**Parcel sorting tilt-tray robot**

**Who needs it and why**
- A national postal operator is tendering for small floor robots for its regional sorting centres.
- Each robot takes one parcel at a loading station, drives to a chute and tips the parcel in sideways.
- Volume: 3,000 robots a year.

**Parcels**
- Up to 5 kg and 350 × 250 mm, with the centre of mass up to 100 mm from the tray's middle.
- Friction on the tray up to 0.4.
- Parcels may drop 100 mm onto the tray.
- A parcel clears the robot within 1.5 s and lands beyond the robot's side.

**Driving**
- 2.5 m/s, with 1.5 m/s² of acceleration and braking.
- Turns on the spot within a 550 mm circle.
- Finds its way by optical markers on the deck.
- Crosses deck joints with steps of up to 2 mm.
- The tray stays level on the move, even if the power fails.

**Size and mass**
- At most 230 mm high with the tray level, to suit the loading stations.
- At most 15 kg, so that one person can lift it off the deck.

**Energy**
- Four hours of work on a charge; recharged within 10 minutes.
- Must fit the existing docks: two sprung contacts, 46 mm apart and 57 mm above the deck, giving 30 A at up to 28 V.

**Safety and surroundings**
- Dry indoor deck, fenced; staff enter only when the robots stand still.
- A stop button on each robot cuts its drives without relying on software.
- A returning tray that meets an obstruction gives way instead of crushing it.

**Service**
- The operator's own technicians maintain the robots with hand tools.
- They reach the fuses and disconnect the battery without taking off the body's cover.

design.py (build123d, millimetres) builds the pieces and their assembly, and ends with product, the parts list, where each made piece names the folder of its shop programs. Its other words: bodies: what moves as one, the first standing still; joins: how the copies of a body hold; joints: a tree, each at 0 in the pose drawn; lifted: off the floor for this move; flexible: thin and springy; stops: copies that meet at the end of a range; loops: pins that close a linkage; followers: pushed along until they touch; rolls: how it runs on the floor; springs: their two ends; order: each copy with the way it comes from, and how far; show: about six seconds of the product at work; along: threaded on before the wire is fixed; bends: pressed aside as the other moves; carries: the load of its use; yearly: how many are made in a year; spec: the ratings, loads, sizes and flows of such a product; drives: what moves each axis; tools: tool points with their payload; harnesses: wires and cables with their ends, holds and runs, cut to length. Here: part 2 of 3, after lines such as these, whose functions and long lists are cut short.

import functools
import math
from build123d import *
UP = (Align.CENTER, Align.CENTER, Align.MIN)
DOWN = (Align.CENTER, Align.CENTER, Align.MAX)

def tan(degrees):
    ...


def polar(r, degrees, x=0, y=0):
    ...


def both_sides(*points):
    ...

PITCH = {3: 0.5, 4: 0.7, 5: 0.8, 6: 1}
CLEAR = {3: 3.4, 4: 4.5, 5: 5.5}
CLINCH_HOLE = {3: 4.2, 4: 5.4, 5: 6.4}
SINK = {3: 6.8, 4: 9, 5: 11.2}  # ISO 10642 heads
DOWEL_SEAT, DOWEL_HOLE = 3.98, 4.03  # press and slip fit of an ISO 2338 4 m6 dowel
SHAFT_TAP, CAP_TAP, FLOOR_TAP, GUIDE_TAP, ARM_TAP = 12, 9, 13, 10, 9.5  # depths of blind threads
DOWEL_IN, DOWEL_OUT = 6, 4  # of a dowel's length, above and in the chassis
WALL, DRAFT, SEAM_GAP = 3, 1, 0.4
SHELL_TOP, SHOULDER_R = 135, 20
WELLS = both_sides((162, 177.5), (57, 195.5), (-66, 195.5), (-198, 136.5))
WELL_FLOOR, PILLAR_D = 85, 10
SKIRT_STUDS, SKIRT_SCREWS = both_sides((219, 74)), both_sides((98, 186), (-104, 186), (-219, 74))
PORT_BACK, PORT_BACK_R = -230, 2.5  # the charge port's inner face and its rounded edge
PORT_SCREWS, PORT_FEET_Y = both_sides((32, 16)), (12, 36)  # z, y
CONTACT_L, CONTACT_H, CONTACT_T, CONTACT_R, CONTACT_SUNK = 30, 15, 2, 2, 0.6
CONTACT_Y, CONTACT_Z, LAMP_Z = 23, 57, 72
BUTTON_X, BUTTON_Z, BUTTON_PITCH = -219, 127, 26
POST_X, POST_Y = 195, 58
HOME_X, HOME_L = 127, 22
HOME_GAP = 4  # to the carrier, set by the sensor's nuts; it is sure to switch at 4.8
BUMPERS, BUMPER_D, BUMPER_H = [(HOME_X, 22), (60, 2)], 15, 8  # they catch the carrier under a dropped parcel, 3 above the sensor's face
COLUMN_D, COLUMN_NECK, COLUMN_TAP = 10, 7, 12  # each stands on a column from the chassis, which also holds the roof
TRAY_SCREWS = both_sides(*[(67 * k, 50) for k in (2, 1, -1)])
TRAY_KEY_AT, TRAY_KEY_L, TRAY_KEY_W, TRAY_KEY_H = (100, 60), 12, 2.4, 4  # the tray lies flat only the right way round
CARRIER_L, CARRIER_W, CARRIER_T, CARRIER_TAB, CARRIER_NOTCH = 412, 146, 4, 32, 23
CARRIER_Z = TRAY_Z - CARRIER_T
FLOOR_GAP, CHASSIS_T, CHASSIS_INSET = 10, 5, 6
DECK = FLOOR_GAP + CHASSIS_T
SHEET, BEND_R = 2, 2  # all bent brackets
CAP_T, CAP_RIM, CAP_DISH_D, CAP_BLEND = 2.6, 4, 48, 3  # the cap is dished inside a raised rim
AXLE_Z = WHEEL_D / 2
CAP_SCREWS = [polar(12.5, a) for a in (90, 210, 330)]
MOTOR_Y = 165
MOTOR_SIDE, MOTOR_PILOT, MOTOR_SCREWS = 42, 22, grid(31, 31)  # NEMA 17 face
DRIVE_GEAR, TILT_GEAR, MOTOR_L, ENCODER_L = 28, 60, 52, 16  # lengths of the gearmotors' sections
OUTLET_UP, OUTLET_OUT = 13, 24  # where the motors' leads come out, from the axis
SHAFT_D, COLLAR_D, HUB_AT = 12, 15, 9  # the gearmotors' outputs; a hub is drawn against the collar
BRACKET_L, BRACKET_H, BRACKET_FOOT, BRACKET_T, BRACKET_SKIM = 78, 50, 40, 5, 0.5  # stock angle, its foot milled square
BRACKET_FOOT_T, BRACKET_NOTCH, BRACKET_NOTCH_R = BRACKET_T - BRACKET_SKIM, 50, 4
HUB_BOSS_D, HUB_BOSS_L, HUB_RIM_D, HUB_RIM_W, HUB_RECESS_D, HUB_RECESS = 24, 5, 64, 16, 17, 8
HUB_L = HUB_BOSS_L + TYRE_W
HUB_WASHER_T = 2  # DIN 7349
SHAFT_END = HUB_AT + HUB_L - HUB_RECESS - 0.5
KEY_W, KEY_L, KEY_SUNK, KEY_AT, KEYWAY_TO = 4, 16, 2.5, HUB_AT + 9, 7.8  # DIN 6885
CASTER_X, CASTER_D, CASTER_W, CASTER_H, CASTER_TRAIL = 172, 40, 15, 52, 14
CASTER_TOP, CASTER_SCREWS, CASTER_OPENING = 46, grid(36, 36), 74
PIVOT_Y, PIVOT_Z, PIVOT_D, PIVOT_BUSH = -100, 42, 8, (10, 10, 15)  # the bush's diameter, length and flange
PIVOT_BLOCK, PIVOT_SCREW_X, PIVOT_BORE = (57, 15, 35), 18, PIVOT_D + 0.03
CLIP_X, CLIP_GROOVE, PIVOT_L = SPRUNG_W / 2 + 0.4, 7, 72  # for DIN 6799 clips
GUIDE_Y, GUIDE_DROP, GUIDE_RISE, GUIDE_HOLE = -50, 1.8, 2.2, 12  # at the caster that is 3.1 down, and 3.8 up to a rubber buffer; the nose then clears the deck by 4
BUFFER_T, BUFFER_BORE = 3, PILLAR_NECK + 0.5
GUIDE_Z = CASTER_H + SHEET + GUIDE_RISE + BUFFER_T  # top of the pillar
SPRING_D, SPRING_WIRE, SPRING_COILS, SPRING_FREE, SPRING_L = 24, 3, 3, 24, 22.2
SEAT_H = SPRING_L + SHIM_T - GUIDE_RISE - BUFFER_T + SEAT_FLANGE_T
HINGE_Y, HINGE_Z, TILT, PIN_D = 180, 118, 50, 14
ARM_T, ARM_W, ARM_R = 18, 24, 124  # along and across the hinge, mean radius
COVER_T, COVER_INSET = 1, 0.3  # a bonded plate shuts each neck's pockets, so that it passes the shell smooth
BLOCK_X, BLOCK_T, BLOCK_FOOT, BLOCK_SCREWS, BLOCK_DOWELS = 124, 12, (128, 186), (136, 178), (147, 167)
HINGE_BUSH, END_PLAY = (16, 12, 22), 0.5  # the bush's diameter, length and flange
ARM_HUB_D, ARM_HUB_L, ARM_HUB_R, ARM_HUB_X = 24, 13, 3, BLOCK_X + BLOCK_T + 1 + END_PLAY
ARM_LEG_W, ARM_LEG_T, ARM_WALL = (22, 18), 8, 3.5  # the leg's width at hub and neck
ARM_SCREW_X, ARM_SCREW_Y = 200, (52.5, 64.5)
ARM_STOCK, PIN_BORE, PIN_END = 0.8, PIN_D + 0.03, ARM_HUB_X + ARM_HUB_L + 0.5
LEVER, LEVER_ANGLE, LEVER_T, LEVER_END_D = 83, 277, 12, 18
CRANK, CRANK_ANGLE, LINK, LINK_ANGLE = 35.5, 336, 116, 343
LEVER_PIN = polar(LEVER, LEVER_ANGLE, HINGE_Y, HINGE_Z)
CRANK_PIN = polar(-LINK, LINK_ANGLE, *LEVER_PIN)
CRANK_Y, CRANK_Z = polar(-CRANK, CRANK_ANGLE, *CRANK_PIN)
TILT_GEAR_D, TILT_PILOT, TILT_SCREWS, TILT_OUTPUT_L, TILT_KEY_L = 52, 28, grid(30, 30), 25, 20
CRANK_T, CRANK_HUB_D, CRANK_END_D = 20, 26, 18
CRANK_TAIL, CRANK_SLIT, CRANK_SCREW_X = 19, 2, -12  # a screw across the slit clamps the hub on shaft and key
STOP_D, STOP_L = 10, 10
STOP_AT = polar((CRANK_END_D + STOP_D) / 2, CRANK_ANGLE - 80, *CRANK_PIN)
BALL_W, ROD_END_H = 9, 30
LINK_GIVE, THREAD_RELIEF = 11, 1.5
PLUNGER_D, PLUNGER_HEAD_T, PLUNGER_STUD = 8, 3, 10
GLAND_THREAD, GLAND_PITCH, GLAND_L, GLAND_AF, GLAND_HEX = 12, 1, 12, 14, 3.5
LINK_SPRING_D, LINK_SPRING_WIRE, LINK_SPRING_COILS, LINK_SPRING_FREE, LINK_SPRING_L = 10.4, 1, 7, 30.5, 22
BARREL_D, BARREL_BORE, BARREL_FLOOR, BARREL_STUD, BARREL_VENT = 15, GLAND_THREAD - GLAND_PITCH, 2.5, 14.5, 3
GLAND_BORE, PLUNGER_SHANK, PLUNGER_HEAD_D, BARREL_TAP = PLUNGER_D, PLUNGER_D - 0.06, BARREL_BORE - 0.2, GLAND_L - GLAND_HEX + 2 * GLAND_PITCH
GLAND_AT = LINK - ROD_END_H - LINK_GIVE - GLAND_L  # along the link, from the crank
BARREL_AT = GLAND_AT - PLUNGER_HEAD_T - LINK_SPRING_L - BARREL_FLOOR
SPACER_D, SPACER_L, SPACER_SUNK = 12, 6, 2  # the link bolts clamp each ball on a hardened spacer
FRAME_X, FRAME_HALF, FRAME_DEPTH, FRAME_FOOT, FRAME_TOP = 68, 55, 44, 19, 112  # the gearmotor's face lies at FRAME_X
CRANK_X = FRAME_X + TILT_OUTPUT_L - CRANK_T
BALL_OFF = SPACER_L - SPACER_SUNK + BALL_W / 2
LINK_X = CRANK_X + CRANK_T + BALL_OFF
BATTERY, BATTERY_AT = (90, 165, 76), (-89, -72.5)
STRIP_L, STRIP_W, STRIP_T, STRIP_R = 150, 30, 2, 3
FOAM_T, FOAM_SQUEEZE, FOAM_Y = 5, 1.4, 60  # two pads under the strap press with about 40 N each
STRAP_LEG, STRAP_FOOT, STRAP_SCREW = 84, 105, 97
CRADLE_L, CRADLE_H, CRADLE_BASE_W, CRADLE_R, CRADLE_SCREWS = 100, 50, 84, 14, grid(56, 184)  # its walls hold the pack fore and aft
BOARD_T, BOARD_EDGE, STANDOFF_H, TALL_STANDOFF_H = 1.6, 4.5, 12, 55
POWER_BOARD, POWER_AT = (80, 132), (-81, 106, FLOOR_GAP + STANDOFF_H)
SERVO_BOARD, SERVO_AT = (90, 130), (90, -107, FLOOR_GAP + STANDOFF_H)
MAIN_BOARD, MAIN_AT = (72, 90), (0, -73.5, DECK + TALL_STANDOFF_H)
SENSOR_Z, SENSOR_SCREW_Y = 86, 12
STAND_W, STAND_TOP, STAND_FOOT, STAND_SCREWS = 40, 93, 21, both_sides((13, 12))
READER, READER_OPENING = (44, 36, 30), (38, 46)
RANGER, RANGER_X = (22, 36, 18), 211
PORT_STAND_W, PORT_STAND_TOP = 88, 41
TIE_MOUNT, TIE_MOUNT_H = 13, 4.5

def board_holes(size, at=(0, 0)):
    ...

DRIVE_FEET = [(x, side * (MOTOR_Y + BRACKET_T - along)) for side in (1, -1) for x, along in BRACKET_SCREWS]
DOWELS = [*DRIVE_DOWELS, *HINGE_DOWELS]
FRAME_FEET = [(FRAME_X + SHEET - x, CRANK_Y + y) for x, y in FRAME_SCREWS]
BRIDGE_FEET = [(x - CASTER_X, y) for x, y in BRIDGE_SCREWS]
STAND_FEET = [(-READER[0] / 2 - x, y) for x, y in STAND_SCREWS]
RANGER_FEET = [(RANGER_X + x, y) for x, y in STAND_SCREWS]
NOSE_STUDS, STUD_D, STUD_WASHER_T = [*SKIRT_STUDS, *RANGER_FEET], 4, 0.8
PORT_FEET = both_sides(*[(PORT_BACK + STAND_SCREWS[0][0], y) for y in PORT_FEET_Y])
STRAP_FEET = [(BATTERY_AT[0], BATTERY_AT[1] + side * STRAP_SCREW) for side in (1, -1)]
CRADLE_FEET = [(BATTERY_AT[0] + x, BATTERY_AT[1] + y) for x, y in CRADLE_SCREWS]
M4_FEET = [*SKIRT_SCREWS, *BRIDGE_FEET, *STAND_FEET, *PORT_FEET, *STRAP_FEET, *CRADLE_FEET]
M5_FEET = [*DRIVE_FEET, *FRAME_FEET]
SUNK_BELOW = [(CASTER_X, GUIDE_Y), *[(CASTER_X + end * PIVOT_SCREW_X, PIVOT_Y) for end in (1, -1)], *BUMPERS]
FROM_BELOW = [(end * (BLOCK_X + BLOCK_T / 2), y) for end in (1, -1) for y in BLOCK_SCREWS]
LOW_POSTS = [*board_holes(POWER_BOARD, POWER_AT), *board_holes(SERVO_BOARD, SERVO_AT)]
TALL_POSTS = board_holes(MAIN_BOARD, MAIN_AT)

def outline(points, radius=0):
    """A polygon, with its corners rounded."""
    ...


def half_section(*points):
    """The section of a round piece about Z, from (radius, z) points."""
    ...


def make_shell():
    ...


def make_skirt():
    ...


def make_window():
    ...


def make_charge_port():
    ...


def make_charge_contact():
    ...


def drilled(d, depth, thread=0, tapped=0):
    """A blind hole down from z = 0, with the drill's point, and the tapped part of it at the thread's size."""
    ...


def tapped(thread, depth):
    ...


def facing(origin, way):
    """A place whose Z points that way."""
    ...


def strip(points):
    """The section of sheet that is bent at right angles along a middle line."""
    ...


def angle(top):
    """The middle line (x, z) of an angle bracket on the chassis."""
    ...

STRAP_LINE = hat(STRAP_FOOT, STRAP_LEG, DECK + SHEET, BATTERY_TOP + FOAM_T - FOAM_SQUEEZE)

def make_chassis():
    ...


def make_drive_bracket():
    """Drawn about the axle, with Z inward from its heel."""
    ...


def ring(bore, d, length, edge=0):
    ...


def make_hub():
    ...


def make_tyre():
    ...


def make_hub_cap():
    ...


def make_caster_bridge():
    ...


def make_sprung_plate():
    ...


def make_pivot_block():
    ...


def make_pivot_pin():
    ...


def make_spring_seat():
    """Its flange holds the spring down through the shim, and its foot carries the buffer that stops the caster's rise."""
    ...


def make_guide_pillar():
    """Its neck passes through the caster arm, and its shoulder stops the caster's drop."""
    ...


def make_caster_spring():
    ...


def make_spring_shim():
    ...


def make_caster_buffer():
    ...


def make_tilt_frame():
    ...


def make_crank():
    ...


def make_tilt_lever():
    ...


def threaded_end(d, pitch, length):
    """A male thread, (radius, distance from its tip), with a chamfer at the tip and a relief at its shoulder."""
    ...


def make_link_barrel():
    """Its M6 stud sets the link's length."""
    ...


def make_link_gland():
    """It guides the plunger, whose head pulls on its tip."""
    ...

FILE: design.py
def make_link_plunger():
    r, head, shoulder = PLUNGER_SHANK / 2, PLUNGER_HEAD_D / 2, GLAND_L + LINK_GIVE
    stud = [(u, shoulder + PLUNGER_STUD - z) for u, z in threaded_end(6, PITCH[6], PLUNGER_STUD)]
    with BuildPart() as plunger:
        revolve(half_section((0, shoulder + PLUNGER_STUD), *stud, (r, shoulder), (r, 0), (head, 0), (head, -PLUNGER_HEAD_T), (0, -PLUNGER_HEAD_T)))
    return plunger.part


def make_link_spring():
    return ring(LINK_SPRING_D - 2 * LINK_SPRING_WIRE, LINK_SPRING_D, LINK_SPRING_L)


def make_bumper_column():
    """Its neck passes through the shell's roof, so the bumper is tightened on metal."""
    top = SHELL_TOP - DECK
    with BuildPart() as column:
        Cylinder(COLUMN_D / 2, top - WALL, align=UP)
        Cylinder(COLUMN_NECK / 2, top, align=UP)
        rims = column.edges().filter_by(GeomType.CIRCLE).sort_by(Axis.Z)
        chamfer([rims[0], rims[-1]], 0.5)
        with Locations((0, 0, top)):
            add(tapped(4, COLUMN_TAP), mode=Mode.SUBTRACT)
        with Locations(facing((0, 0, 0), (0, 0, -1))):
            add(tapped(5, FLOOR_TAP), mode=Mode.SUBTRACT)
    return column.part


def block_outline(stock):
    """The hinge block from the side, (y, z), with stock under its foot."""
    near, far = BLOCK_FOOT
    top, r = HINGE_Z + ARM_HUB_D / 2, ARM_HUB_D / 2
    with BuildSketch() as side:
        add(outline([(near, DECK - stock), (far, DECK - stock), (HINGE_Y + r + 1, top), (HINGE_Y - r, top), (near, DECK + 22)]))
        fillet(side.vertices().group_by(Axis.Y)[-1], r)
        add(outline([(near + 14, DECK + 24), (far - 12, DECK + 24), (HINGE_Y, HINGE_Z - 20), (HINGE_Y - 10, HINGE_Z - 20)], 3), mode=Mode.SUBTRACT)
    return side.sketch


def make_hinge_block():
    with BuildPart() as block:
        extrude(block_outline(0), amount=BLOCK_T)
        with Locations((HINGE_Y, HINGE_Z)):
            Hole(HINGE_BUSH[0] / 2)  # H7
        with Locations(*[facing((y, DECK, BLOCK_T / 2), (0, -1, 0)) for y in BLOCK_SCREWS]):
            add(tapped(5, FLOOR_TAP), mode=Mode.SUBTRACT)
        with Locations(*[facing((y, DECK, BLOCK_T / 2), (0, -1, 0)) for y in BLOCK_DOWELS]):
            add(drilled(3.8, DOWEL_IN + 2, DOWEL_SEAT, DOWEL_IN), mode=Mode.SUBTRACT)
    return block.part


def make_hinge_pin():
    with BuildPart() as pin:
        Cylinder(PIN_D / 2, 2 * PIN_END)  # h9 bar
        chamfer(pin.edges().filter_by(GeomType.CIRCLE), 0.6)
        with Locations(*[facing((0, 0, x), (*polar(1, way), 0)) for x, way in CROSS_PINS]):
            Hole(SPRING_PIN_D / 2)
    return pin.part


def sector(inner, outer, start, end, mitre, radius):
    """A piece of a ring between two angles, with round corners; its inner edge runs on by the angle mitre."""
    with BuildSketch() as sketch:
        with BuildLine():
            CenterArc((0, 0), outer, start, end - start)
            Line(polar(outer, end), polar(inner, end + mitre))
            CenterArc((0, 0), inner, end + mitre, start - end - mitre)
            Line(polar(inner, start), polar(outer, start))
        make_face()
        fillet(sketch.vertices(), radius)
    return sketch.sketch


NECK_X, ARM_TOP, LEG_ANGLE = POST_X - ARM_T / 2 + COVER_T, CARRIER_Z - HINGE_Z, 180 + TILT
NECK_T, NECK_END, NECK_MITRE = ARM_T - COVER_T, LEG_ANGLE - 3.5, 13  # the lower end is mitred to clear the chassis
CROSS_PINS = [*[(end * (ARM_HUB_X + ARM_HUB_L / 2), LEG_ANGLE - 90) for end in (1, -1)], (LINK_X + BALL_OFF + LEVER_T / 2, LEVER_ANGLE - 90)]  # arms and lever: x and direction
ARM_POCKETS = [(170, 180, 0, 4.5, 8), (175, 192, 0, ARM_WALL, ARM_WALL), (194, 210, 0, ARM_WALL, ARM_WALL), (212, NECK_END - 0.7, 8.5, ARM_WALL, ARM_WALL)]  # angles, mitre, side wall, floor


def inboard_of_arm(lift):
    """All that lies on the inner side of the hinge arm's cranked face, moved out by lift."""
    steps = [(-40, ARM_HUB_X), (ARM_HUB_D / 2 + 2, ARM_HUB_X), (ARM_R - ARM_W / 2 - 2, NECK_X), (2 * ARM_R, NECK_X)]
    with BuildPart() as block:
        extrude(Rot(0, 0, LEG_ANGLE) * half_section(*[(r, z + lift) for r, z in steps], (2 * ARM_R, 100), (-40, 100)), amount=2 * ARM_R, both=True)
    return block.part


def arm_pocket(mouth, depth):
    with BuildPart() as pocket:
        extrude(mouth, amount=depth, taper=3.2)
        fillet(pocket.edges().group_by(Axis.Z)[-1], 1)
    return pocket.part


def neck_outline(inset, top):
    """The swan neck from the side, drawn in by inset, and cut off level at top."""
    with BuildSketch() as neck:
        add(sector(ARM_R - ARM_W / 2 + inset, ARM_R + ARM_W / 2 - inset, 150, NECK_END, NECK_MITRE - 2 * inset, 3 - inset))
        with Locations((0, top)):
            Rectangle(4 * ARM_R, ARM_R, align=(Align.CENTER, Align.MIN), mode=Mode.SUBTRACT)
    return neck.sketch


def make_arm_cover():
    with BuildPart() as cover:
        extrude(neck_outline(COVER_INSET, ARM_TOP - COVER_INSET), amount=COVER_T)
    return cover.part


def arm_casting(stock):
    """The front hinge arm about its pin, with X and Y along the robot's y and z, and stock on its top face."""
    inner, outer, back = ARM_R - ARM_W / 2, ARM_R + ARM_W / 2, Plane.XY.offset(NECK_X)
    with BuildPart() as hub:
        with Locations((0, 0, ARM_HUB_X)):
            Cone(ARM_HUB_D / 2, ARM_HUB_D / 2 - ARM_HUB_L * tan(4), ARM_HUB_L, align=UP)
        fillet(hub.edges().sort_by(Axis.Z)[-1], ARM_HUB_R)
    with BuildPart() as arm:
        with BuildSketch(Plane.XY.offset(ARM_HUB_X - 1)):  # the leg, cranked out from hub to neck
            root, tip = (w / 2 for w in ARM_LEG_W)
            add(outline([(0, -root), (inner + 2, -tip), (inner + 2, tip), (0, root)]), rotation=LEG_ANGLE)
        extrude(amount=NECK_X + NECK_T - ARM_HUB_X, taper=1.5)
        add(inboard_of_arm(ARM_LEG_T), mode=Mode.INTERSECT)
        add(inboard_of_arm(0), mode=Mode.SUBTRACT)
        add(hub.part)
        extrude(back * neck_outline(0, ARM_TOP + stock), amount=NECK_T, taper=1.5)
        for *angles, wall, web in ARM_POCKETS:
            add(arm_pocket(back * sector(inner + wall, outer - wall, *angles, 3), NECK_T - web), mode=Mode.SUBTRACT)
        with Locations((0, 0, ARM_HUB_X)):  # cored for the pin
            Cone(PIN_D / 2 - 1.1, PIN_D / 2 - 0.5, ARM_HUB_L, align=UP, mode=Mode.SUBTRACT)
    return arm.part


@functools.cache
def make_front_arm():
    with BuildPart() as arm:
        add(arm_casting(ARM_STOCK))
        with Locations((0, ARM_TOP, POST_X)):  # the milled seat of the carrier
            Box(4 * ARM_R, 5, 2 * ARM_T, align=(Align.CENTER, Align.MIN, Align.CENTER), mode=Mode.SUBTRACT)
        with Locations(*[facing((y - HINGE_Y, ARM_TOP, ARM_SCREW_X), (0, 1, 0)) for y in ARM_SCREW_Y]):
            add(tapped(4, ARM_TAP), mode=Mode.SUBTRACT)
        Cylinder(PIN_BORE / 2, 2 * POST_X, mode=Mode.SUBTRACT)
        x, way = CROSS_PINS[0]
        with Locations(facing((0, 0, x), (*polar(1, way), 0))):
            Cylinder(SPRING_PIN_D / 2, 2 * ARM_HUB_D, mode=Mode.SUBTRACT)
    return arm.part


def make_rear_arm():
    with BuildPart() as arm:
        add(mirror(make_front_arm(), about=Plane.XY, mode=Mode.PRIVATE))
    return arm.part


CARRIER_SCREWS = [(end * ARM_SCREW_X, y) for end in (1, -1) for y in ARM_SCREW_Y]


def make_carrier():
    x, y = CARRIER_L / 2, CARRIER_W / 2
    tab = [(x - CARRIER_NOTCH, y - CARRIER_TAB - 8), (x, y - CARRIER_TAB), (x, y)]
    end = [*[(u, -v) for u, v in tab[::-1]], *tab]
    with BuildPart() as carrier:
        with BuildSketch():
            add(outline([*end, *[(-u, -v) for u, v in end]], 5))
            with Locations(TRAY_KEY_AT):
                RectangleRounded(TRAY_KEY_L + 4, TRAY_KEY_W + 4, 2, mode=Mode.SUBTRACT)
        extrude(amount=CARRIER_T)
        with Locations(*TRAY_SCREWS):
            Hole(CLINCH_HOLE[5] / 2)
        with Locations(*[(u, v, CARRIER_T) for u, v in CARRIER_SCREWS]):
            CounterSinkHole(CLEAR[4] / 2, SINK[4] / 2, counter_sink_angle=90)
    return carrier.part


def make_battery_cradle():
    wall = (BATTERY[0] + 1 + SHEET) / 2
    with BuildPart() as cradle:
        extrude(Plane.XZ * strip([(-wall, CRADLE_H), (-wall, SHEET / 2), (wall, SHEET / 2), (wall, CRADLE_H)]), amount=CRADLE_L / 2, both=True)
        with BuildSketch():
            RectangleRounded(CRADLE_BASE_W, 2 * STRAP_FOOT, CRADLE_R)
        extrude(amount=SHEET)
        with Locations(*CRADLE_SCREWS, *both_sides((0, STRAP_SCREW))):
            Hole(CLEAR[4] / 2)
    return cradle.part


def make_battery_strap():
    with BuildPart() as strap:
        extrude(Plane.YZ * strip(STRAP_LINE), amount=STRIP_W / 2, both=True)
        with Locations(*both_sides((0, STRAP_SCREW))):
            Hole(CLEAR[4] / 2)
    return strap.part


def make_battery_pad():
    with BuildPart() as pad:
        with BuildSketch():
            RectangleRounded(STRIP_W, STRIP_L, STRIP_R)
        extrude(amount=STRIP_T)
    return pad.part


def make_strap_pad():
    with BuildPart() as pad:
        with BuildSketch():
            RectangleRounded(STRIP_W, STRIP_W, STRIP_R)
        extrude(amount=FOAM_T)
    return pad.part


def make_sensor_stand():
    with BuildPart() as stand:
        extrude(Plane.XZ * strip(angle(STAND_TOP)), amount=STAND_W / 2, both=True)
        with Locations(*STAND_SCREWS):
            Hole(CLEAR[4] / 2)
        with Locations(*[facing((0, s * SENSOR_SCREW_Y, SENSOR_Z), (1, 0, 0)) for s in (1, -1)]):
            Hole(CLEAR[3] / 2)
    return stand.part


def make_port_stand():
    with BuildPart() as stand:
        extrude(Plane.XZ * strip(angle(PORT_STAND_TOP)), amount=PORT_STAND_W / 2, both=True)
        with Locations(*[(x - PORT_BACK, y) for x, y in PORT_FEET]):
            Hole(CLEAR[4] / 2)
        with Locations(*[facing((0, y, z), (1, 0, 0)) for z, y in PORT_SCREWS]):
            Hole(CLINCH_HOLE[4] / 2)
    return stand.part


def bare_board(size):
    with BuildPart() as board:
        Box(*size, BOARD_T, align=UP)
        with Locations(*board_holes(size)):
            Hole(1.6)
    return board.part


def make_power_board():
    return bare_board(POWER_BOARD)


def make_servo_board():
    return bare_board(SERVO_BOARD)


def make_main_board():
    return bare_board(MAIN_BOARD)


# Bought units, to their outside sizes

def outlets(gear, side):
    """Where a gearmotor's phase leads and encoder cable leave it, in its own frame."""
    return [(OUTLET_OUT, side * OUTLET_UP, -gear - MOTOR_L + 10), (OUTLET_OUT, side * OUTLET_UP, -gear - MOTOR_L - ENCODER_L / 2)]


def make_drive_gearhead():
    with BuildPart() as head:
        Cylinder(MOTOR_SIDE / 2 - 0.5, DRIVE_GEAR, align=DOWN)
        with BuildSketch(Plane.XY, Plane.XY.offset(8 - DRIVE_GEAR)):
            RectangleRounded(MOTOR_SIDE, MOTOR_SIDE, 4)
        extrude(amount=-8)
        Cylinder(MOTOR_PILOT / 2 - 0.02, 2, align=UP)
        chamfer(head.edges().group_by(Axis.Z)[-1], 0.3)
        with Locations(*MOTOR_SCREWS):
            Cylinder(1.5, 7.5, align=DOWN, mode=Mode.SUBTRACT)
        Cylinder(COLLAR_D / 2 + 0.05, 36, mode=Mode.SUBTRACT)
    return head.part


def make_tilt_gearhead():
    with BuildPart() as head:
        Cylinder(TILT_GEAR_D / 2, TILT_GEAR, align=DOWN)
        Cylinder(TILT_PILOT / 2 - 0.02, 2, align=UP)
        chamfer(head.edges().group_by(Axis.Z)[-1], 0.3)
        with Locations(*TILT_SCREWS):
            Cylinder(2, 10, align=DOWN, mode=Mode.SUBTRACT)
        Cylinder(SHAFT_D / 2 + 0.05, 44, mode=Mode.SUBTRACT)
    return head.part


def servomotor(side):
    with BuildPart() as motor:
        with BuildSketch() as section:
            Rectangle(MOTOR_SIDE, MOTOR_SIDE)
            chamfer(section.vertices(), 4)
        extrude(amount=-MOTOR_L)
        with BuildSketch(Plane.XY.offset(-MOTOR_L)):  # encoder cover
            RectangleRounded(MOTOR_SIDE - 2, MOTOR_SIDE - 2, 3)
        extrude(amount=-ENCODER_L)
        fillet(motor.edges().group_by(Axis.Z)[0], 2)
        with Locations(*[facing(p, (1, 0, 0)) for p in outlets(0, side)]):
            Cylinder(3.5, 5, align=DOWN)
    return motor.part


def make_drive_output():
    r, collar = SHAFT_D / 2 - 0.01, COLLAR_D / 2
    with BuildPart() as shaft:
        revolve(half_section((0, -18), (collar, -18), (collar, HUB_AT), (r, HUB_AT), (r, SHAFT_END - 0.5), (r - 0.5, SHAFT_END), (0, SHAFT_END)))
        with Locations((0, 0, SHAFT_END)):
            add(tapped(5, SHAFT_TAP), mode=Mode.SUBTRACT)
        with BuildSketch(Plane.XZ.offset(KEY_SUNK - SHAFT_D / 2)):
            with Locations((0, KEY_AT)):
                SlotOverall(KEY_L + 0.2, KEY_W, rotation=90)
        extrude(amount=-KEY_W, mode=Mode.SUBTRACT)
    return shaft.part


def make_tilt_output():
    with BuildPart() as shaft:
        with Locations((0, 0, TILT_OUTPUT_L)):
            Cylinder(SHAFT_D / 2 - 0.01, TILT_OUTPUT_L + 22, align=DOWN)
        chamfer(shaft.edges().group_by(Axis.Z)[-1], 0.4)
        with BuildSketch(Plane.YZ):  # sold with its key
            with Locations((0, TILT_OUTPUT_L - 1 - TILT_KEY_L / 2)):
                SlotOverall(TILT_KEY_L, KEY_W - 0.02, rotation=90)
        extrude(amount=SHAFT_D / 2 - KEY_SUNK + KEY_W)
    return shaft.part


def make_caster_top():
    with BuildPart() as top:
        with BuildSketch():
            RectangleRounded(CASTER_TOP, CASTER_TOP, 4)
            with Locations(*CASTER_SCREWS):
                Circle(CLEAR[4] / 2, mode=Mode.SUBTRACT)
        extrude(amount=-2)
        revolve(half_section((0, -2), (11, -2), (14, -4.4), (3.5, -4.4), (3.5, -8.6), (5.5, -8.6), (4, -10), (0, -10)))  # upper race and king pin
    return top.part


def make_caster_fork():
    crown, axle, gap = -7, CASTER_D / 2 - CASTER_H, CASTER_W + 2
    with BuildPart() as fork:
        with BuildSketch(Plane.YZ):
            with Locations((0, crown - CASTER_H)):
                RectangleRounded(gap + 3, 2 * CASTER_H, 3)
                RectangleRounded(gap, 2 * CASTER_H - 3, 1.5, mode=Mode.SUBTRACT)
        extrude(amount=CASTER_D, both=True)
        extrude(Plane.XZ * outline([(14, 0), (-14, 0), (-CASTER_TRAIL - 7, axle - 6), (-CASTER_TRAIL + 5, axle - 6), (14, crown - 5)], 3), amount=gap, both=True, mode=Mode.INTERSECT)
        with Locations((0, 0, crown)):
            Cone(15, 14, 2.5, align=UP)  # lower race
            Cylinder(3.6, 10, mode=Mode.SUBTRACT)
        with Locations(facing((-CASTER_TRAIL, 0, axle), (0, 1, 0))):
            Cylinder(2.5, gap + 5)
    return fork.part


def make_caster_wheel():
    with BuildPart() as wheel:
        Cylinder(CASTER_D / 2, CASTER_W)
        fillet(wheel.edges().filter_by(GeomType.CIRCLE), 3)
        Cylinder(6, CASTER_W + 1.6)
        Hole(2.6)  # its ball bearings lie in the hub
    return wheel.part


BATTERY_LEAD, BATTERY_SOCKET = (-31, BATTERY[1] / 2 + 4, 66), (30, -28, BATTERY[2] + 4)


def make_battery():
    with BuildPart() as pack:
        Box(*BATTERY, align=UP)
        fillet(pack.edges(), 3)
        with BuildSketch(Plane(BATTERY_LEAD, (1, 0, 0), (0, -1, 0))):  # grommet of the power leads
            SlotOverall(18, 9)
        extrude(amount=5)
        with Locations(BATTERY_SOCKET):  # socket of the cell monitor
            Box(6, 10, 5, align=DOWN)
    return pack.part


READER_SOCKET, RANGER_SOCKET = (READER[0] / 2, -READER[1] / 2 - 2, -2), (RANGER[0] / 2, -RANGER[1] / 2 - 2, 0)


def sensor_case(size, top, socket):
    """A case that stands out along X from its two M3 holes, with a four-way socket on its right side."""
    with BuildPart() as case:
        with Locations((size[0] / 2, 0, top)):
            Box(*size, align=DOWN)
        fillet(case.edges(), 1.5)
        with Locations(facing(socket, (0, -1, 0))):
            Box(6, 12, 3, align=DOWN)
        with Locations(*[facing((0, s * SENSOR_SCREW_Y, 0), (1, 0, 0)) for s in (1, -1)]):
            Cylinder(1.5, 7, align=UP, mode=Mode.SUBTRACT)
    return case.part


def make_floor_reader():
    with BuildPart() as reader:
        add(sensor_case(READER, 6, READER_SOCKET))
        with Locations((READER[0] / 2, 0, 6 - READER[2])):
            Cylinder(7, 10, align=DOWN)  # lens
            with PolarLocations(13, 8):
                Cylinder(2, 1.5, align=DOWN)  # lights
    return reader.part


def make_distance_sensor():
    with BuildPart() as sensor:
        add(sensor_case(RANGER, RANGER[2] / 2, RANGER_SOCKET))
        with Locations(*[facing((RANGER[0], s * 8, 0), (1, 0, 0)) for s in (1, -1)]):
            Cylinder(6, 5, align=UP)  # sender and receiver
    return sensor.part


def make_home_sensor():
    face = CARRIER_Z - SHELL_TOP - HOME_GAP
    with BuildPart() as sensor:
        revolve(half_section((0, face), (5, face), (5.3, face - 1), (6, face - 1), (6, 2 - HOME_L), (3, -HOME_L), (0, -HOME_L)))
    return sensor.part


def make_bumper_stud():
    with BuildPart() as stud:
        add(rod(4, 10, DOWN))
        Cylinder(BUMPER_D / 2 - 1, 1.5, align=UP)
    return stud.part


def make_bumper():
    with BuildPart() as bumper:
        Cone(BUMPER_D / 2, BUMPER_D / 2 - 1, BUMPER_H, align=UP)
        fillet(bumper.edges().sort_by(Axis.Z)[-1], 1)
        add(make_bumper_stud(), mode=Mode.SUBTRACT)
    return bumper.part


def make_tie_mount():
    with BuildPart() as mount:
        Box(TIE_MOUNT, TIE_MOUNT, 1.5, align=UP)
        Box(8, 5, TIE_MOUNT_H, align=UP)
        with Locations((0, 0, 1.5)):
            Box(4, 5, 1.7, align=UP, mode=Mode.SUBTRACT)
    return mount.part


# Catalogue units

ROD_END_FEMALE_D = 6  # bore in the ball (H7)
ROD_END_FEMALE_TH = 6  # thread
ROD_END_FEMALE_B = 9  # ball width
ROD_END_FEMALE_C = 6.75  # eye width
ROD_END_FEMALE_HEAD = 18  # eye diameter
ROD_END_FEMALE_BALL = 12.7  # ball diameter
ROD_END_FEMALE_H = 30  # ball's centre to the end of the shank
ROD_END_FEMALE_TL = 12  # thread length
ROD_END_FEMALE_NECK = 10  # shank diameter
ROD_END_FEMALE_AF = 11  # hexagon across flats
ROD_END_FEMALE_HEX = 5  # hexagon length


def make_rod_end_female_body():
    with BuildPart() as body:
        with Locations(Location((0, 0, 0), (90, 0, 0))):
            Cylinder(ROD_END_FEMALE_HEAD / 2, ROD_END_FEMALE_C)
        fillet(body.edges().filter_by(GeomType.CIRCLE), ROD_END_FEMALE_C * 0.15)
        with Locations((0, 0, -ROD_END_FEMALE_H)):
            Cylinder(ROD_END_FEMALE_NECK / 2, ROD_END_FEMALE_H - ROD_END_FEMALE_BALL / 4 - ROD_END_FEMALE_HEAD / 4, align=(Align.CENTER, Align.CENTER, Align.MIN))
        with BuildSketch(Plane.XY.offset(-ROD_END_FEMALE_H)):
            RegularPolygon(ROD_END_FEMALE_AF / 2, 6, major_radius=False)
        extrude(amount=ROD_END_FEMALE_HEX)
        with Locations((0, 0, -ROD_END_FEMALE_H)):
            Cylinder(ROD_END_FEMALE_TH / 2, ROD_END_FEMALE_TL, align=(Align.CENTER, Align.CENTER, Align.MIN), mode=Mode.SUBTRACT)  # tapped
        with Locations(Location((0, ROD_END_FEMALE_C / 2, 0), (90, 0, 0)), Location((0, -ROD_END_FEMALE_C / 2, 0), (90, 0, 0))):
            Cylinder(ROD_END_FEMALE_BALL * 0.35 + ROD_END_FEMALE_HEAD * 0.15, ROD_END_FEMALE_C * 0.1, mode=Mode.SUBTRACT)  # the race lies a little below the eye's faces
        Sphere(ROD_END_FEMALE_BALL / 2 + 0.03, mode=Mode.SUBTRACT)
    return body.part


def make_rod_end_female_ball():
    with BuildPart() as ball:
        Sphere(ROD_END_FEMALE_BALL / 2)
        Box(ROD_END_FEMALE_BALL, ROD_END_FEMALE_B, ROD_END_FEMALE_BALL, mode=Mode.INTERSECT)
        with Locations(Location((0, 0, 0), (90, 0, 0))):
            Cylinder(ROD_END_FEMALE_D / 2, ROD_END_FEMALE_B, mode=Mode.SUBTRACT)
    return ball.part


PILOT_LAMP_D = 8  # barrel's thread
PILOT_LAMP_HEAD = 10  # bezel diameter
PILOT_LAMP_HEADH = 1.5  # bezel height
PILOT_LAMP_LENS = 5  # lens diameter
PILOT_LAMP_DOME = 1  # lens stands above the bezel by
PILOT_LAMP_BARREL = 18  # barrel length behind the bezel
PILOT_LAMP_AF = 10  # nut across flats
PILOT_LAMP_NUT = 2  # nut thickness
PILOT_LAMP_PANEL = 2  # panel thickness that the nut is drawn for


def make_pilot_lamp_bezel():
    with BuildPart() as bezel:
        Cylinder(PILOT_LAMP_HEAD / 2, PILOT_LAMP_HEADH, align=(Align.CENTER, Align.CENTER, Align.MIN))
        chamfer(bezel.edges().group_by(Axis.Z)[-1], 0.35 * PILOT_LAMP_HEADH)
        Cylinder(PILOT_LAMP_D / 2, PILOT_LAMP_BARREL, align=(Align.CENTER, Align.CENTER, Align.MAX))
        chamfer(bezel.edges().group_by(Axis.Z)[0], 0.4)
        with Locations((0, 0, PILOT_LAMP_HEADH)):
            Cylinder(PILOT_LAMP_LENS / 2, PILOT_LAMP_HEADH + 2, align=(Align.CENTER, Align.CENTER, Align.MAX), mode=Mode.SUBTRACT)
    return bezel.part


def make_pilot_lamp_lens():
    with BuildPart() as lens:
        with Locations((0, 0, -2)):
            Cylinder(PILOT_LAMP_LENS / 2 - 0.03, PILOT_LAMP_HEADH + PILOT_LAMP_DOME + 2, align=(Align.CENTER, Align.CENTER, Align.MIN))
        fillet(lens.edges().group_by(Axis.Z)[-1], 0.95 * PILOT_LAMP_DOME)
    return lens.part


def make_pilot_lamp_nut():
    with BuildPart() as nut:
        with BuildSketch(Plane.XY.offset(-PILOT_LAMP_PANEL - PILOT_LAMP_NUT)):
            RegularPolygon(PILOT_LAMP_AF / 2, 6, major_radius=False)
            Circle(PILOT_LAMP_D / 2 + 0.03, mode=Mode.SUBTRACT)
        extrude(amount=PILOT_LAMP_NUT)
    return nut.part


PANEL_PUSH_BUTTON_BARREL = 12  # barrel thread, major diameter
PANEL_PUSH_BUTTON_HEAD = 14  # head diameter
PANEL_PUSH_BUTTON_HEAD_H = 1.5  # head height
PANEL_PUSH_BUTTON_BUTTON = 9  # button diameter
PANEL_PUSH_BUTTON_RAISE = 2  # how far the button stands above the head
PANEL_PUSH_BUTTON_TRAVEL = 1.5  # button travel
PANEL_PUSH_BUTTON_THREAD_L = 12  # threaded length behind the panel's front
PANEL_PUSH_BUTTON_DEPTH = 18  # depth behind the panel's front, without the tabs
PANEL_PUSH_BUTTON_TABS = [[-2.5, 0], [2.5, 0]]  # tabs' places, x and y
PANEL_PUSH_BUTTON_TAB_L = 5  # tab length
PANEL_PUSH_BUTTON_NUT = 14  # nut across flats
PANEL_PUSH_BUTTON_PANEL = 2  # panel thickness for which the nut is drawn
PANEL_PUSH_BUTTON_RING = []  # diameter of the light ring, on lit sizes

def make_panel_push_button_body():
    with BuildPart() as body:
        with Locations((0, 0, PANEL_PUSH_BUTTON_HEAD_H / 2)):
            Cylinder(PANEL_PUSH_BUTTON_HEAD / 2, PANEL_PUSH_BUTTON_HEAD_H)
        chamfer(body.edges().sort_by(Axis.Z)[-1], 0.8)
        with Locations((0, 0, -PANEL_PUSH_BUTTON_THREAD_L / 2)):
            Cylinder(PANEL_PUSH_BUTTON_BARREL / 2, PANEL_PUSH_BUTTON_THREAD_L)
        with Locations((0, 0, -PANEL_PUSH_BUTTON_DEPTH / 2)):
            Cylinder(PANEL_PUSH_BUTTON_BARREL / 2 - 1, PANEL_PUSH_BUTTON_DEPTH)  # plastic switch block
        with Locations(*[(x, y, -PANEL_PUSH_BUTTON_DEPTH - PANEL_PUSH_BUTTON_TAB_L / 2) for x, y in PANEL_PUSH_BUTTON_TABS]):
            Box(0.5, 2.2 if PANEL_PUSH_BUTTON_BARREL < 14 else 2.8, PANEL_PUSH_BUTTON_TAB_L)
        with Locations(*[Location((x, y, -PANEL_PUSH_BUTTON_DEPTH - PANEL_PUSH_BUTTON_TAB_L + 2), (0, 90, 0)) for x, y in PANEL_PUSH_BUTTON_TABS]):
            Cylinder(0.6, 1, mode=Mode.SUBTRACT)
        for ring in PANEL_PUSH_BUTTON_RING:  # light ring round the button
            with Locations((0, 0, PANEL_PUSH_BUTTON_HEAD_H)):
                Cylinder(ring / 2, 0.5, mode=Mode.SUBTRACT)
        with Locations((0, 0, PANEL_PUSH_BUTTON_HEAD_H - 2.6 - PANEL_PUSH_BUTTON_TRAVEL)):
            Cylinder(PANEL_PUSH_BUTTON_BUTTON / 2 + 0.1, 9, align=(Align.CENTER, Align.CENTER, Align.MIN), mode=Mode.SUBTRACT)
    return body.part


def make_panel_push_button_button():
    with BuildPart() as button:
        with Locations((0, 0, PANEL_PUSH_BUTTON_HEAD_H - 2.5)):
            Cylinder(PANEL_PUSH_BUTTON_BUTTON / 2, 2.5 + PANEL_PUSH_BUTTON_RAISE, align=(Align.CENTER, Align.CENTER, Align.MIN))
        fillet(button.edges().sort_by(Axis.Z)[-1], 0.25)
    return button.part


def make_panel_push_button_nut():
    with BuildPart() as nut:
        with BuildSketch(Plane.XY.offset(-PANEL_PUSH_BUTTON_PANEL)):
            RegularPolygon(PANEL_PUSH_BUTTON_NUT / 2, 6, major_radius=False)
            Circle(PANEL_PUSH_BUTTON_BARREL / 2 + 0.04, mode=Mode.SUBTRACT)
        extrude(amount=-3)
    return nut.part


RUBBER_FOOT_STUD_D = 20  # diameter at the product
RUBBER_FOOT_STUD_D2 = 16.8  # diameter at the floor
RUBBER_FOOT_STUD_H = 10  # height of the foot, without the stud
RUBBER_FOOT_STUD_STUD = 6  # stud thread: M
RUBBER_FOOT_STUD_L = 15  # stud length
RUBBER_FOOT_STUD_PLATE = 1.5  # plate thickness


def make_rubber_foot_stud_stud():
    with BuildPart() as stud:
        with Locations((0, 0, RUBBER_FOOT_STUD_L / 2)):
            Cylinder(RUBBER_FOOT_STUD_STUD / 2, RUBBER_FOOT_STUD_L)
        chamfer(stud.edges().group_by(Axis.Z)[-1], RUBBER_FOOT_STUD_STUD * 0.1)
        with Locations((0, 0, -RUBBER_FOOT_STUD_PLATE / 2)):
            Cylinder(RUBBER_FOOT_STUD_D / 2 - 1, RUBBER_FOOT_STUD_PLATE)
    return stud.part


def make_rubber_foot_stud_foot():
    with BuildPart() as foot:
        with Locations((0, 0, -RUBBER_FOOT_STUD_H / 2)):
            Cone(RUBBER_FOOT_STUD_D2 / 2, RUBBER_FOOT_STUD_D / 2, RUBBER_FOOT_STUD_H)
        fillet(foot.edges().group_by(Axis.Z)[0], 0.06 * RUBBER_FOOT_STUD_D)
        with Locations((0, 0, -RUBBER_FOOT_STUD_PLATE / 2)):
            Cylinder(RUBBER_FOOT_STUD_D / 2 - 1, RUBBER_FOOT_STUD_PLATE, mode=Mode.SUBTRACT)  # rubber reaches round the plate's edge
    return foot.part


SPRING_PIN_D = 5  # nominal diameter: that of the drilled hole
SPRING_PIN_L = 24  # length
SPRING_PIN_WALL = 1  # wall thickness
SPRING_PIN_CHAMFER = 1  # length of the tapered ends
SPRING_PIN_SLOT = 0.6  # slot width, fitted


def make_spring_pin_pin():
    with BuildPart() as pin:
        with Locations((0, 0, -SPRING_PIN_L / 2)):
            Cylinder(SPRING_PIN_D / 2, SPRING_PIN_L)
            chamfer(pin.edges().filter_by(GeomType.CIRCLE), SPRING_PIN_CHAMFER, 0.5 * SPRING_PIN_WALL)
            Cylinder(SPRING_PIN_D / 2 - SPRING_PIN_WALL, SPRING_PIN_L, mode=Mode.SUBTRACT)
        with Locations((0, -SPRING_PIN_D / 2, -SPRING_PIN_L / 2)):
            Box(SPRING_PIN_SLOT, SPRING_PIN_D, SPRING_PIN_L, mode=Mode.SUBTRACT)
    return pin.part


# Standard parts

def screw(d, length, head, key, sunk=0):
    """A shank under z = 0 with a head of (radius, z) points and a hexagon socket."""
    top = head[-1][1]
    with BuildPart() as part:
        revolve(half_section((0, -length), (0.38 * d, -length), (d / 2, 0.12 * d - length), (d / 2, -sunk), *head, (0, top)))
        with BuildSketch(Plane.XY.offset(top)):
            RegularPolygon(key / 2, 6, major_radius=False)
        extrude(amount=-0.35 * d, mode=Mode.SUBTRACT)
    return part.part


def cap_screw(d, length):
    r, key = {3: (2.75, 2.5), 4: (3.5, 3), 5: (4.25, 4), 6: (5, 5)}[d]
    return screw(d, length, [(r, 0), (r, 0.9 * d), (r - 0.1 * d, d)], key)


def button_screw(d, length):
    return screw(d, length, [(0.95 * d, 0), (0.95 * d, 0.08 * d), (0.86 * d, 0.22 * d), (0.39 * d, 0.55 * d)], d / 2 + 0.5)


def sunk_screw(d, length):
    return screw(d, length, [(1.12 * d, 0)], d / 2 + 0.5, 0.62 * d)


def nut(d, flats, height):
    with BuildPart() as part:
        with BuildSketch():
            RegularPolygon(flats / 2, 6, major_radius=False)
            Circle(d / 2, mode=Mode.SUBTRACT)
        extrude(amount=height)
    return part.part


def make_lock_nut():
    with BuildPart() as part:
        add(nut(STUD_D, 7, 3.2))
        revolve(half_section((STUD_D / 2, 3.2), (3.3, 3.2), (2.8, 5), (STUD_D / 2, 5)))
    return part.part


def clinch_nut(d, body):
    with BuildPart() as part:
        revolve(half_section((d / 2, -0.9), (CLINCH_HOLE[d] / 2, -0.9), (CLINCH_HOLE[d] / 2, 0), (body / 2, 0), (body / 2, 2), (d / 2, 2)))
    return part.part


def rod(d, length, align=UP):
    with BuildPart() as part:
        Cylinder(d / 2, length, align=align)
        chamfer(part.edges().group_by(Axis.Z)[-1 if align == UP else 0], 0.1 * d)
    return part.part


def insert(d, length):
    with BuildPart() as part:
        Cylinder(d / 2 + 0.5, length, align=DOWN)
        Hole(d / 2)
    return part.part


def make_key():
    with BuildPart() as key:
        with BuildSketch():
            SlotOverall(KEY_L, KEY_W)
        extrude(amount=KEY_W)
    return key.part


def make_e_clip():
    with BuildPart() as clip:
        with BuildSketch():
            Circle(CLIP_GROOVE)
            Circle(CLIP_GROOVE / 2, mode=Mode.SUBTRACT)
            Rectangle(CLIP_GROOVE, 5.8, align=(Align.MIN, Align.CENTER), mode=Mode.SUBTRACT)
        extrude(amount=0.9)
    return clip.part


def flanged_bush(shaft, d, length, flange):
    bore, r = shaft / 2 + 0.03, d / 2
    with BuildPart() as bush:
        revolve(half_section((bore, 1 - length), (r - 0.4, 1 - length), (r, 1.8 - length), (r, 0), (flange / 2, 0), (flange / 2, 1), (bore + 0.3, 1), (bore, 0.7)))
    return bush.part


# Places

def across(x, y=0, z=0):
    """A place whose Z is the robot's x, and whose X and Y are its y and z."""
    return Plane((x, y, z), (0, 1, 0), (1, 0, 0)).location


def at_height(points, z, turn=Location()):
    return [Pos(x, y, z) * turn for x, y in points]


FLIP, TO_Y = Rot(180, 0, 0), Rot(-90, 0, 0)
DRIVES = [Plane((0, side * MOTOR_Y, AXLE_Z), (-side, 0, 0), (0, side, 0)).location for side in (1, -1)]
DRIVE_MOTORS = [DRIVES[0] * Rot(0, 0, 180), DRIVES[1]]  # both have their leads forward
TILT_MOTOR = across(FRAME_X, CRANK_Y, CRANK_Z) * Rot(0, 0, 180)
CRANK_AT = across(CRANK_X, CRANK_Y, CRANK_Z) * Rot(0, 0, CRANK_ANGLE)
LEVER_AT = across(LINK_X + BALL_OFF + LEVER_T, HINGE_Y, HINGE_Z) * Rot(0, 0, LEVER_ANGLE) * FLIP
LINK_WAY = (0, *polar(1, LINK_ANGLE))
LINK_AT = Plane((LINK_X, *CRANK_PIN), (0, *polar(1, LINK_ANGLE + 90)), LINK_WAY).location
LINK_EYES = [Location((LINK_X, *eye), 90) for eye in (CRANK_PIN, LEVER_PIN)]
SPACER_SEATS = [CRANK_AT * Pos(CRANK, 0, CRANK_T - SPACER_SUNK), LEVER_AT * Pos(LEVER, 0, LEVER_T - SPACER_SUNK)]
HINGE = across(0, HINGE_Y, HINGE_Z)
HINGE_ENDS = [HINGE, HINGE * Rot(0, 180, 0)]
CASTERS = [Pos(end * CASTER_X, 0, CASTER_H) for end in (1, -1)]
PIVOT = across(CASTER_X, PIVOT_Y, PIVOT_Z)
PIVOT_ENDS = [PIVOT, PIVOT * Rot(0, 180, 0)]
READER_AT, RANGER_AT = Pos(-READER[0] / 2, 0, SENSOR_Z), Pos(RANGER_X + SHEET, 0, SENSOR_Z)
PACK = Pos(*BATTERY_AT, DECK + SHEET + STRIP_T)
CONTACTS = [across(PORT_BACK - WALL + CONTACT_SUNK - CONTACT_T, side * CONTACT_Y, CONTACT_Z) for side in (1, -1)]
LAMP_AT = across(PORT_BACK - WALL, 0, LAMP_Z) * FLIP
NUT_H, LUG_GAP = 4.7, 1  # a charging lead's ring lies between two M5 nuts
BUTTONS = [Location((BUTTON_X, k * BUTTON_PITCH, BUTTON_Z), 90) for k in (1, 0, -1)]
PAD_WASHER_T = 1.6
TIES = {  # self-adhesive tie mounts; the bundle runs along each one's X
    "left phases": Location((76, 72, DECK), -25), "left encoder": Location((72, 54, DECK), -25),
    "front phases": Location((120, -4, DECK), -90), "front encoder": Location((106, 4, DECK), -90),
    "supply rear": Location((-8, 38, DECK), -10), "supply front": Location((66, 28, DECK), -20),
    "tilt phases": Location((2, 8, SENSOR_Z + 6), 0), "tilt encoder": Location((11, -8, SENSOR_Z + 6), -25),
    "logic": Location((BATTERY_AT[0], -5, STRAP_LINE[2][1] + SHEET / 2), -90), "ranger": Location((186, -124, DECK), -150),
    "charge": Location((-CASTER_X, 0, CASTER_H + SHEET), 0), "lamp": Location((-CASTER_X, 31, CASTER_H + SHEET), 30),
    "shell front": Pos(80, -18, SHELL_TOP - WALL) * Rot(0, 180, 0), "shell middle": Pos(-60, 0, SHELL_TOP - WALL) * Rot(0, 180, 0), "shell rear": Pos(-165, 0, SHELL_TOP - WALL) * FLIP,
    "shell loop": Location((-125, 62, SHELL_TOP - WALL), 90) * FLIP, "frame": Plane((FRAME_X - 11, CRANK_Y - FRAME_HALF, 80), (3, 0, -1), (0, -1, 0)).location,
    "logic rise": Plane((FRAME_X - TILT_GEAR - MOTOR_L - ENCODER_L, CRANK_Y + 8, 92), (0, -3, 1), (-1, 0, 0)).location,
}

if __name__ == "__main__":
    m3x8, m4x10, m5x10, m5x12, m5x25 = cap_screw(3, 8), cap_screw(4, 10), cap_screw(5, 10), cap_screw(5, 12), cap_screw(5, 25)
    button_m3, button_m4, button_m4x10, button_m5 = button_screw(3, 10), button_screw(4, 8), button_screw(4, 10), button_screw(5, 12)
    clinch_m4, clinch_m5 = clinch_nut(4, 7.9), clinch_nut(5, 8.7)
    button_body, button_cap, button_nut = make_panel_push_button_body(), make_panel_push_button_button(), make_panel_push_button_nut()

    def copies(piece, places):
        return [place * piece for place in places]

    def on_drives(piece, *places):
        return [drive * place * piece for drive in DRIVES for place in places or [Location()]]

    hub_face, hub_floor = HUB_AT + HUB_L, HUB_AT + HUB_L - HUB_RECESS
    assembly = Compound(children=[
        Location() * make_chassis(),  # Chassis plate-1
        *copies(clinch_m4, at_height(M4_FEET, FLOOR_GAP, FLIP)),  # Chassis nut M4
        *copies(clinch_m5, at_height(M5_FEET, FLOOR_GAP, FLIP)),  # Chassis nut M5
        *copies(rod(STUD_D, 16), at_height(NOSE_STUDS, FLOOR_GAP)),  # Nose stud
        *copies(ring(3, CLINCH_HOLE[3], STANDOFF_H), at_height(LOW_POSTS, FLOOR_GAP)),  # Standoff
        *copies(make_tie_mount(), TIES.values()),  # Tie mount
        *on_drives(make_drive_bracket(), Pos(0, 0, BRACKET_T) * Rot(0, 180, 0)),  # Drive bracket
        *copies(rod(4, DOWEL_IN + DOWEL_OUT), at_height(DOWELS, DECK + DOWEL_IN, FLIP)),  # Dowel
        *copies(m5x12, at_height(DRIVE_FEET, DECK + BRACKET_FOOT_T)),  # Bracket screw
        *on_drives(make_drive_gearhead()),  # Drive gearhead
        *copies(servomotor(1), [motor * Pos(0, 0, -DRIVE_GEAR) for motor in DRIVE_MOTORS]),  # Drive motor
        *on_drives(make_drive_output()),  # Drive output
        *on_drives(button_m3, *at_height(MOTOR_SCREWS, BRACKET_T)),  # Drive motor screw
        *on_drives(make_key(), Plane((0, SHAFT_D / 2 - KEY_SUNK, KEY_AT), (0, 0, 1), (0, 1, 0)).location),  # Wheel key
        *on_drives(make_hub(), Pos(0, 0, HUB_AT)),  # Wheel hub
        *on_drives(make_tyre(), Pos(0, 0, HUB_AT)),  # Tyre
        *on_drives(ring(5.3, 15, HUB_WASHER_T), Pos(0, 0, hub_floor)),  # Hub washer
        *on_drives(button_m5, Pos(0, 0, hub_floor + HUB_WASHER_T)),  # Hub screw
        *on_drives(make_hub_cap(), Pos(0, 0, hub_face)),  # Hub cap
        *on_drives(sunk_screw(3, 10), *at_height(CAP_SCREWS, hub_face + CAP_T)),  # Cap screw
        Location() * make_skirt(),  # Skirt-1
        *copies(insert(4, 8), at_height(WELLS, WELL_FLOOR - WALL)),  # Insert
        *copies(button_m4x10, at_height(SKIRT_SCREWS, DECK + WALL)),  # Skirt screw
        *copies(ring(4.3, 9, STUD_WASHER_T), at_height(SKIRT_STUDS, DECK + WALL)),  # Nose washer
        *copies(make_lock_nut(), at_height(SKIRT_STUDS, DECK + WALL + STUD_WASHER_T) + at_height(RANGER_FEET, DECK + SHEET)),  # Nose nut
        *copies(make_caster_top(), CASTERS),  # Caster top
        *copies(make_caster_fork(), CASTERS),  # Caster fork
        *copies(make_caster_wheel(), [caster * Pos(-CASTER_TRAIL, 0, CASTER_D / 2 - CASTER_H) * TO_Y for caster in CASTERS]),  # Caster wheel
        *copies(button_m4, [caster * place for caster in CASTERS for place in at_height(CASTER_SCREWS, -2, FLIP)]),  # Caster screw
        *copies(clinch_m4, [caster * place for caster in CASTERS for place in at_height(CASTER_SCREWS, SHEET)]),  # Caster nut
        Pos(-CASTER_X, 0) * make_caster_bridge(),  # Caster bridge-1
        *copies(button_m4x10, at_height(BRIDGE_FEET, DECK + SHEET)),  # Bridge screw
        CASTERS[0] * make_sprung_plate(),  # Sprung plate-1
        Pos(CASTER_X, PIVOT_Y, DECK) * make_pivot_block(),  # Pivot block-1
        *copies(flanged_bush(PIVOT_D, *PIVOT_BUSH), [end * Pos(0, 0, PIVOT_BLOCK[0] / 2) for end in PIVOT_ENDS]),  # Pivot bush
        PIVOT * make_pivot_pin(),  # Pivot pin-1
        *copies(make_e_clip(), [end * Pos(0, 0, CLIP_X + 0.1) * Rot(0, 0, -90) for end in PIVOT_ENDS]),  # E clip
        Pos(CASTER_X, GUIDE_Y, DECK) * make_guide_pillar(),  # Guide pillar-1
        Pos(CASTER_X, GUIDE_Y, CASTER_H + SHEET) * make_caster_spring(),  # Caster spring-1
        Pos(CASTER_X, GUIDE_Y, CASTER_H + SHEET + SPRING_L) * make_spring_shim(),  # Spring shim-1
        Pos(CASTER_X, GUIDE_Y, GUIDE_Z) * make_spring_seat(),  # Spring seat-1
        Pos(CASTER_X, GUIDE_Y, GUIDE_Z - BUFFER_T) * make_caster_buffer(),  # Caster buffer-1
        Pos(CASTER_X, GUIDE_Y, GUIDE_Z + SEAT_H) * m5x25,  # Guide bolt-1
        *copies(button_screw(5, 16), at_height(FROM_BELOW, FLOOR_GAP, FLIP)),  # Floor screw
        *copies(sunk_screw(5, 16), at_height(SUNK_BELOW, FLOOR_GAP, FLIP)),  # Flush screw
        *copies(make_bumper_column(), at_height(BUMPERS, DECK)),  # Bumper column
        *copies(make_hinge_block(), [across(BLOCK_X), across(-BLOCK_X - BLOCK_T)]),  # Hinge block
        *copies(flanged_bush(PIN_D, *HINGE_BUSH), [end * Pos(0, 0, BLOCK_X + BLOCK_T) for end in HINGE_ENDS]),  # Hinge bush
        HINGE * make_hinge_pin(),  # Hinge pin-1
        HINGE * make_front_arm(),  # Front hinge arm-1
        HINGE * make_rear_arm(),  # Rear hinge arm-1
        *copies(make_arm_cover(), [HINGE * Pos(0, 0, x) for x in (NECK_X - COVER_T, -NECK_X)]),  # Arm cover
        LEVER_AT * make_tilt_lever(),  # Tilt lever-1
        *copies(make_spring_pin_pin(), [HINGE * facing((*polar(SPRING_PIN_L / 2, way), x), (*polar(1, way), 0)) for x, way in CROSS_PINS]),  # Cross pin
        Location((FRAME_X + SHEET, CRANK_Y, 0), 180) * make_tilt_frame(),  # Tilt frame-1
        *copies(m5x10, at_height(FRAME_FEET, DECK + SHEET)),  # Frame screw
        across(FRAME_X, *STOP_AT) * FLIP * clinch_m5,  # Frame nut-1
        across(FRAME_X + SHEET, *STOP_AT) * ring(5.3, STOP_D, STOP_L),  # Crank stop-1
        across(FRAME_X + SHEET + STOP_L, *STOP_AT) * cap_screw(5, 16),  # Crank stop screw-1
        TILT_MOTOR * make_tilt_gearhead(),  # Tilt gearhead-1
        TILT_MOTOR * Pos(0, 0, -TILT_GEAR) * servomotor(-1),  # Tilt motor-1
        CRANK_AT * Pos(0, 0, FRAME_X - CRANK_X) * make_tilt_output(),  # Tilt output-1
        *copies(button_m4x10, [TILT_MOTOR * place for place in at_height(TILT_SCREWS, SHEET)]),  # Tilt motor screw
        CRANK_AT * make_crank(),  # Crank-1
        CRANK_AT * facing((CRANK_SCREW_X, CRANK_HUB_D / 2, CRANK_T / 2), (0, 1, 0)) * m5x25,  # Crank clamp screw-1
        LINK_AT * FLIP * make_rod_end_female_body(),  # Rod end-1
        LINK_EYES[0] * make_rod_end_female_ball(),  # Rod end ball-1
        LINK_AT * Pos(0, 0, ROD_END_H) * nut(6, 10, 3),  # Link nut-1
        LINK_AT * Pos(0, 0, BARREL_AT) * make_link_barrel(),  # Link barrel-1
        LINK_AT * Pos(0, 0, BARREL_AT + BARREL_FLOOR) * make_link_spring(),  # Link spring-1
        LINK_AT * Pos(0, 0, GLAND_AT) * make_link_gland(),  # Link gland-1
        LINK_AT * Pos(0, 0, GLAND_AT) * make_link_plunger(),  # Link plunger-1
        LINK_AT * Pos(0, 0, LINK) * make_rod_end_female_body(),  # Rod end-2
        LINK_EYES[1] * make_rod_end_female_ball(),  # Rod end ball-2
        *copies(ring(6.1, SPACER_D, SPACER_L), SPACER_SEATS),  # Ball spacer
        *copies(cap_screw(6, 25), [seat * Pos(0, 0, SPACER_L + BALL_W) for seat in SPACER_SEATS]),  # Link bolt
        *copies(make_sensor_stand(), [Location((-READER[0] / 2, 0, 0), 180), Pos(RANGER_X, 0)]),  # Sensor stand
        *copies(button_m4x10, at_height(STAND_FEET + PORT_FEET, DECK + SHEET)),  # Stand screw
        READER_AT * make_floor_reader(),  # Floor reader-1
        RANGER_AT * make_distance_sensor(),  # Distance sensor-1
        *copies(m3x8, [unit * facing((-SHEET, s * SENSOR_SCREW_Y, 0), (-1, 0, 0)) for unit in (READER_AT, RANGER_AT) for s in (1, -1)]),  # Sensor screw
        Pos(*BATTERY_AT, DECK) * make_battery_cradle(),  # Battery cradle-1
        *copies(button_m4x10, at_height(CRADLE_FEET, DECK + SHEET)),  # Cradle screw
        PACK * make_battery(),  # Battery-1
        *copies(make_battery_pad(), [PACK * Pos(27, 0, -STRIP_T), PACK * Pos(-27, 0, -STRIP_T)]),  # Battery pad
        *copies(make_strap_pad(), [PACK * Pos(0, side * FOAM_Y, BATTERY[2]) for side in (1, -1)]),  # Strap pad
        Pos(*BATTERY_AT) * make_battery_strap(),  # Battery strap-1
        *copies(button_screw(4, 12), at_height(STRAP_FEET, DECK + 2 * SHEET)),  # Strap screw
        Pos(*POWER_AT) * make_power_board(),  # Power board-1
        Pos(*SERVO_AT) * make_servo_board(),  # Servo board-1
        Pos(*MAIN_AT) * make_main_board(),  # Main board-1
        *copies(nut(3, 5.5, TALL_STANDOFF_H), at_height(TALL_POSTS, DECK)),  # Tall standoff
        *copies(button_m3, at_height(LOW_POSTS, POWER_AT[2] + BOARD_T) + at_height(TALL_POSTS, MAIN_AT[2] + BOARD_T)),  # Board screw
        *copies(button_m3, at_height(TALL_POSTS, FLOOR_GAP, FLIP)),  # Standoff screw
        Location() * make_charge_port(),  # Charge port-1
        *copies(make_charge_contact(), CONTACTS),  # Charge contact
        *copies(rod(5, 16), CONTACTS),  # Contact stud
        *copies(nut(5, 8, NUT_H), [across(PORT_BACK + x, side * CONTACT_Y, CONTACT_Z) for x in (0, NUT_H + LUG_GAP) for side in (1, -1)]),  # Contact nut
        LAMP_AT * make_pilot_lamp_bezel(),  # Lamp-1
        LAMP_AT * make_pilot_lamp_lens(),  # Lamp lens-1
        LAMP_AT * Pos(0, 0, PILOT_LAMP_PANEL - WALL) * make_pilot_lamp_nut(),  # Lamp nut-1
        Pos(PORT_BACK, 0) * make_port_stand(),  # Port stand-1
        *copies(clinch_m4, [across(PORT_BACK + SHEET, y, z) for z, y in PORT_SCREWS]),  # Port nut
        *copies(button_m4, [across(PORT_BACK - WALL, y, z) * FLIP for z, y in PORT_SCREWS]),  # Port screw
        Location() * make_shell(),  # Shell-1
        Location() * make_window(),  # Window-1
        *copies(m4x10, at_height(WELLS, WELL_FLOOR)),  # Shell screw
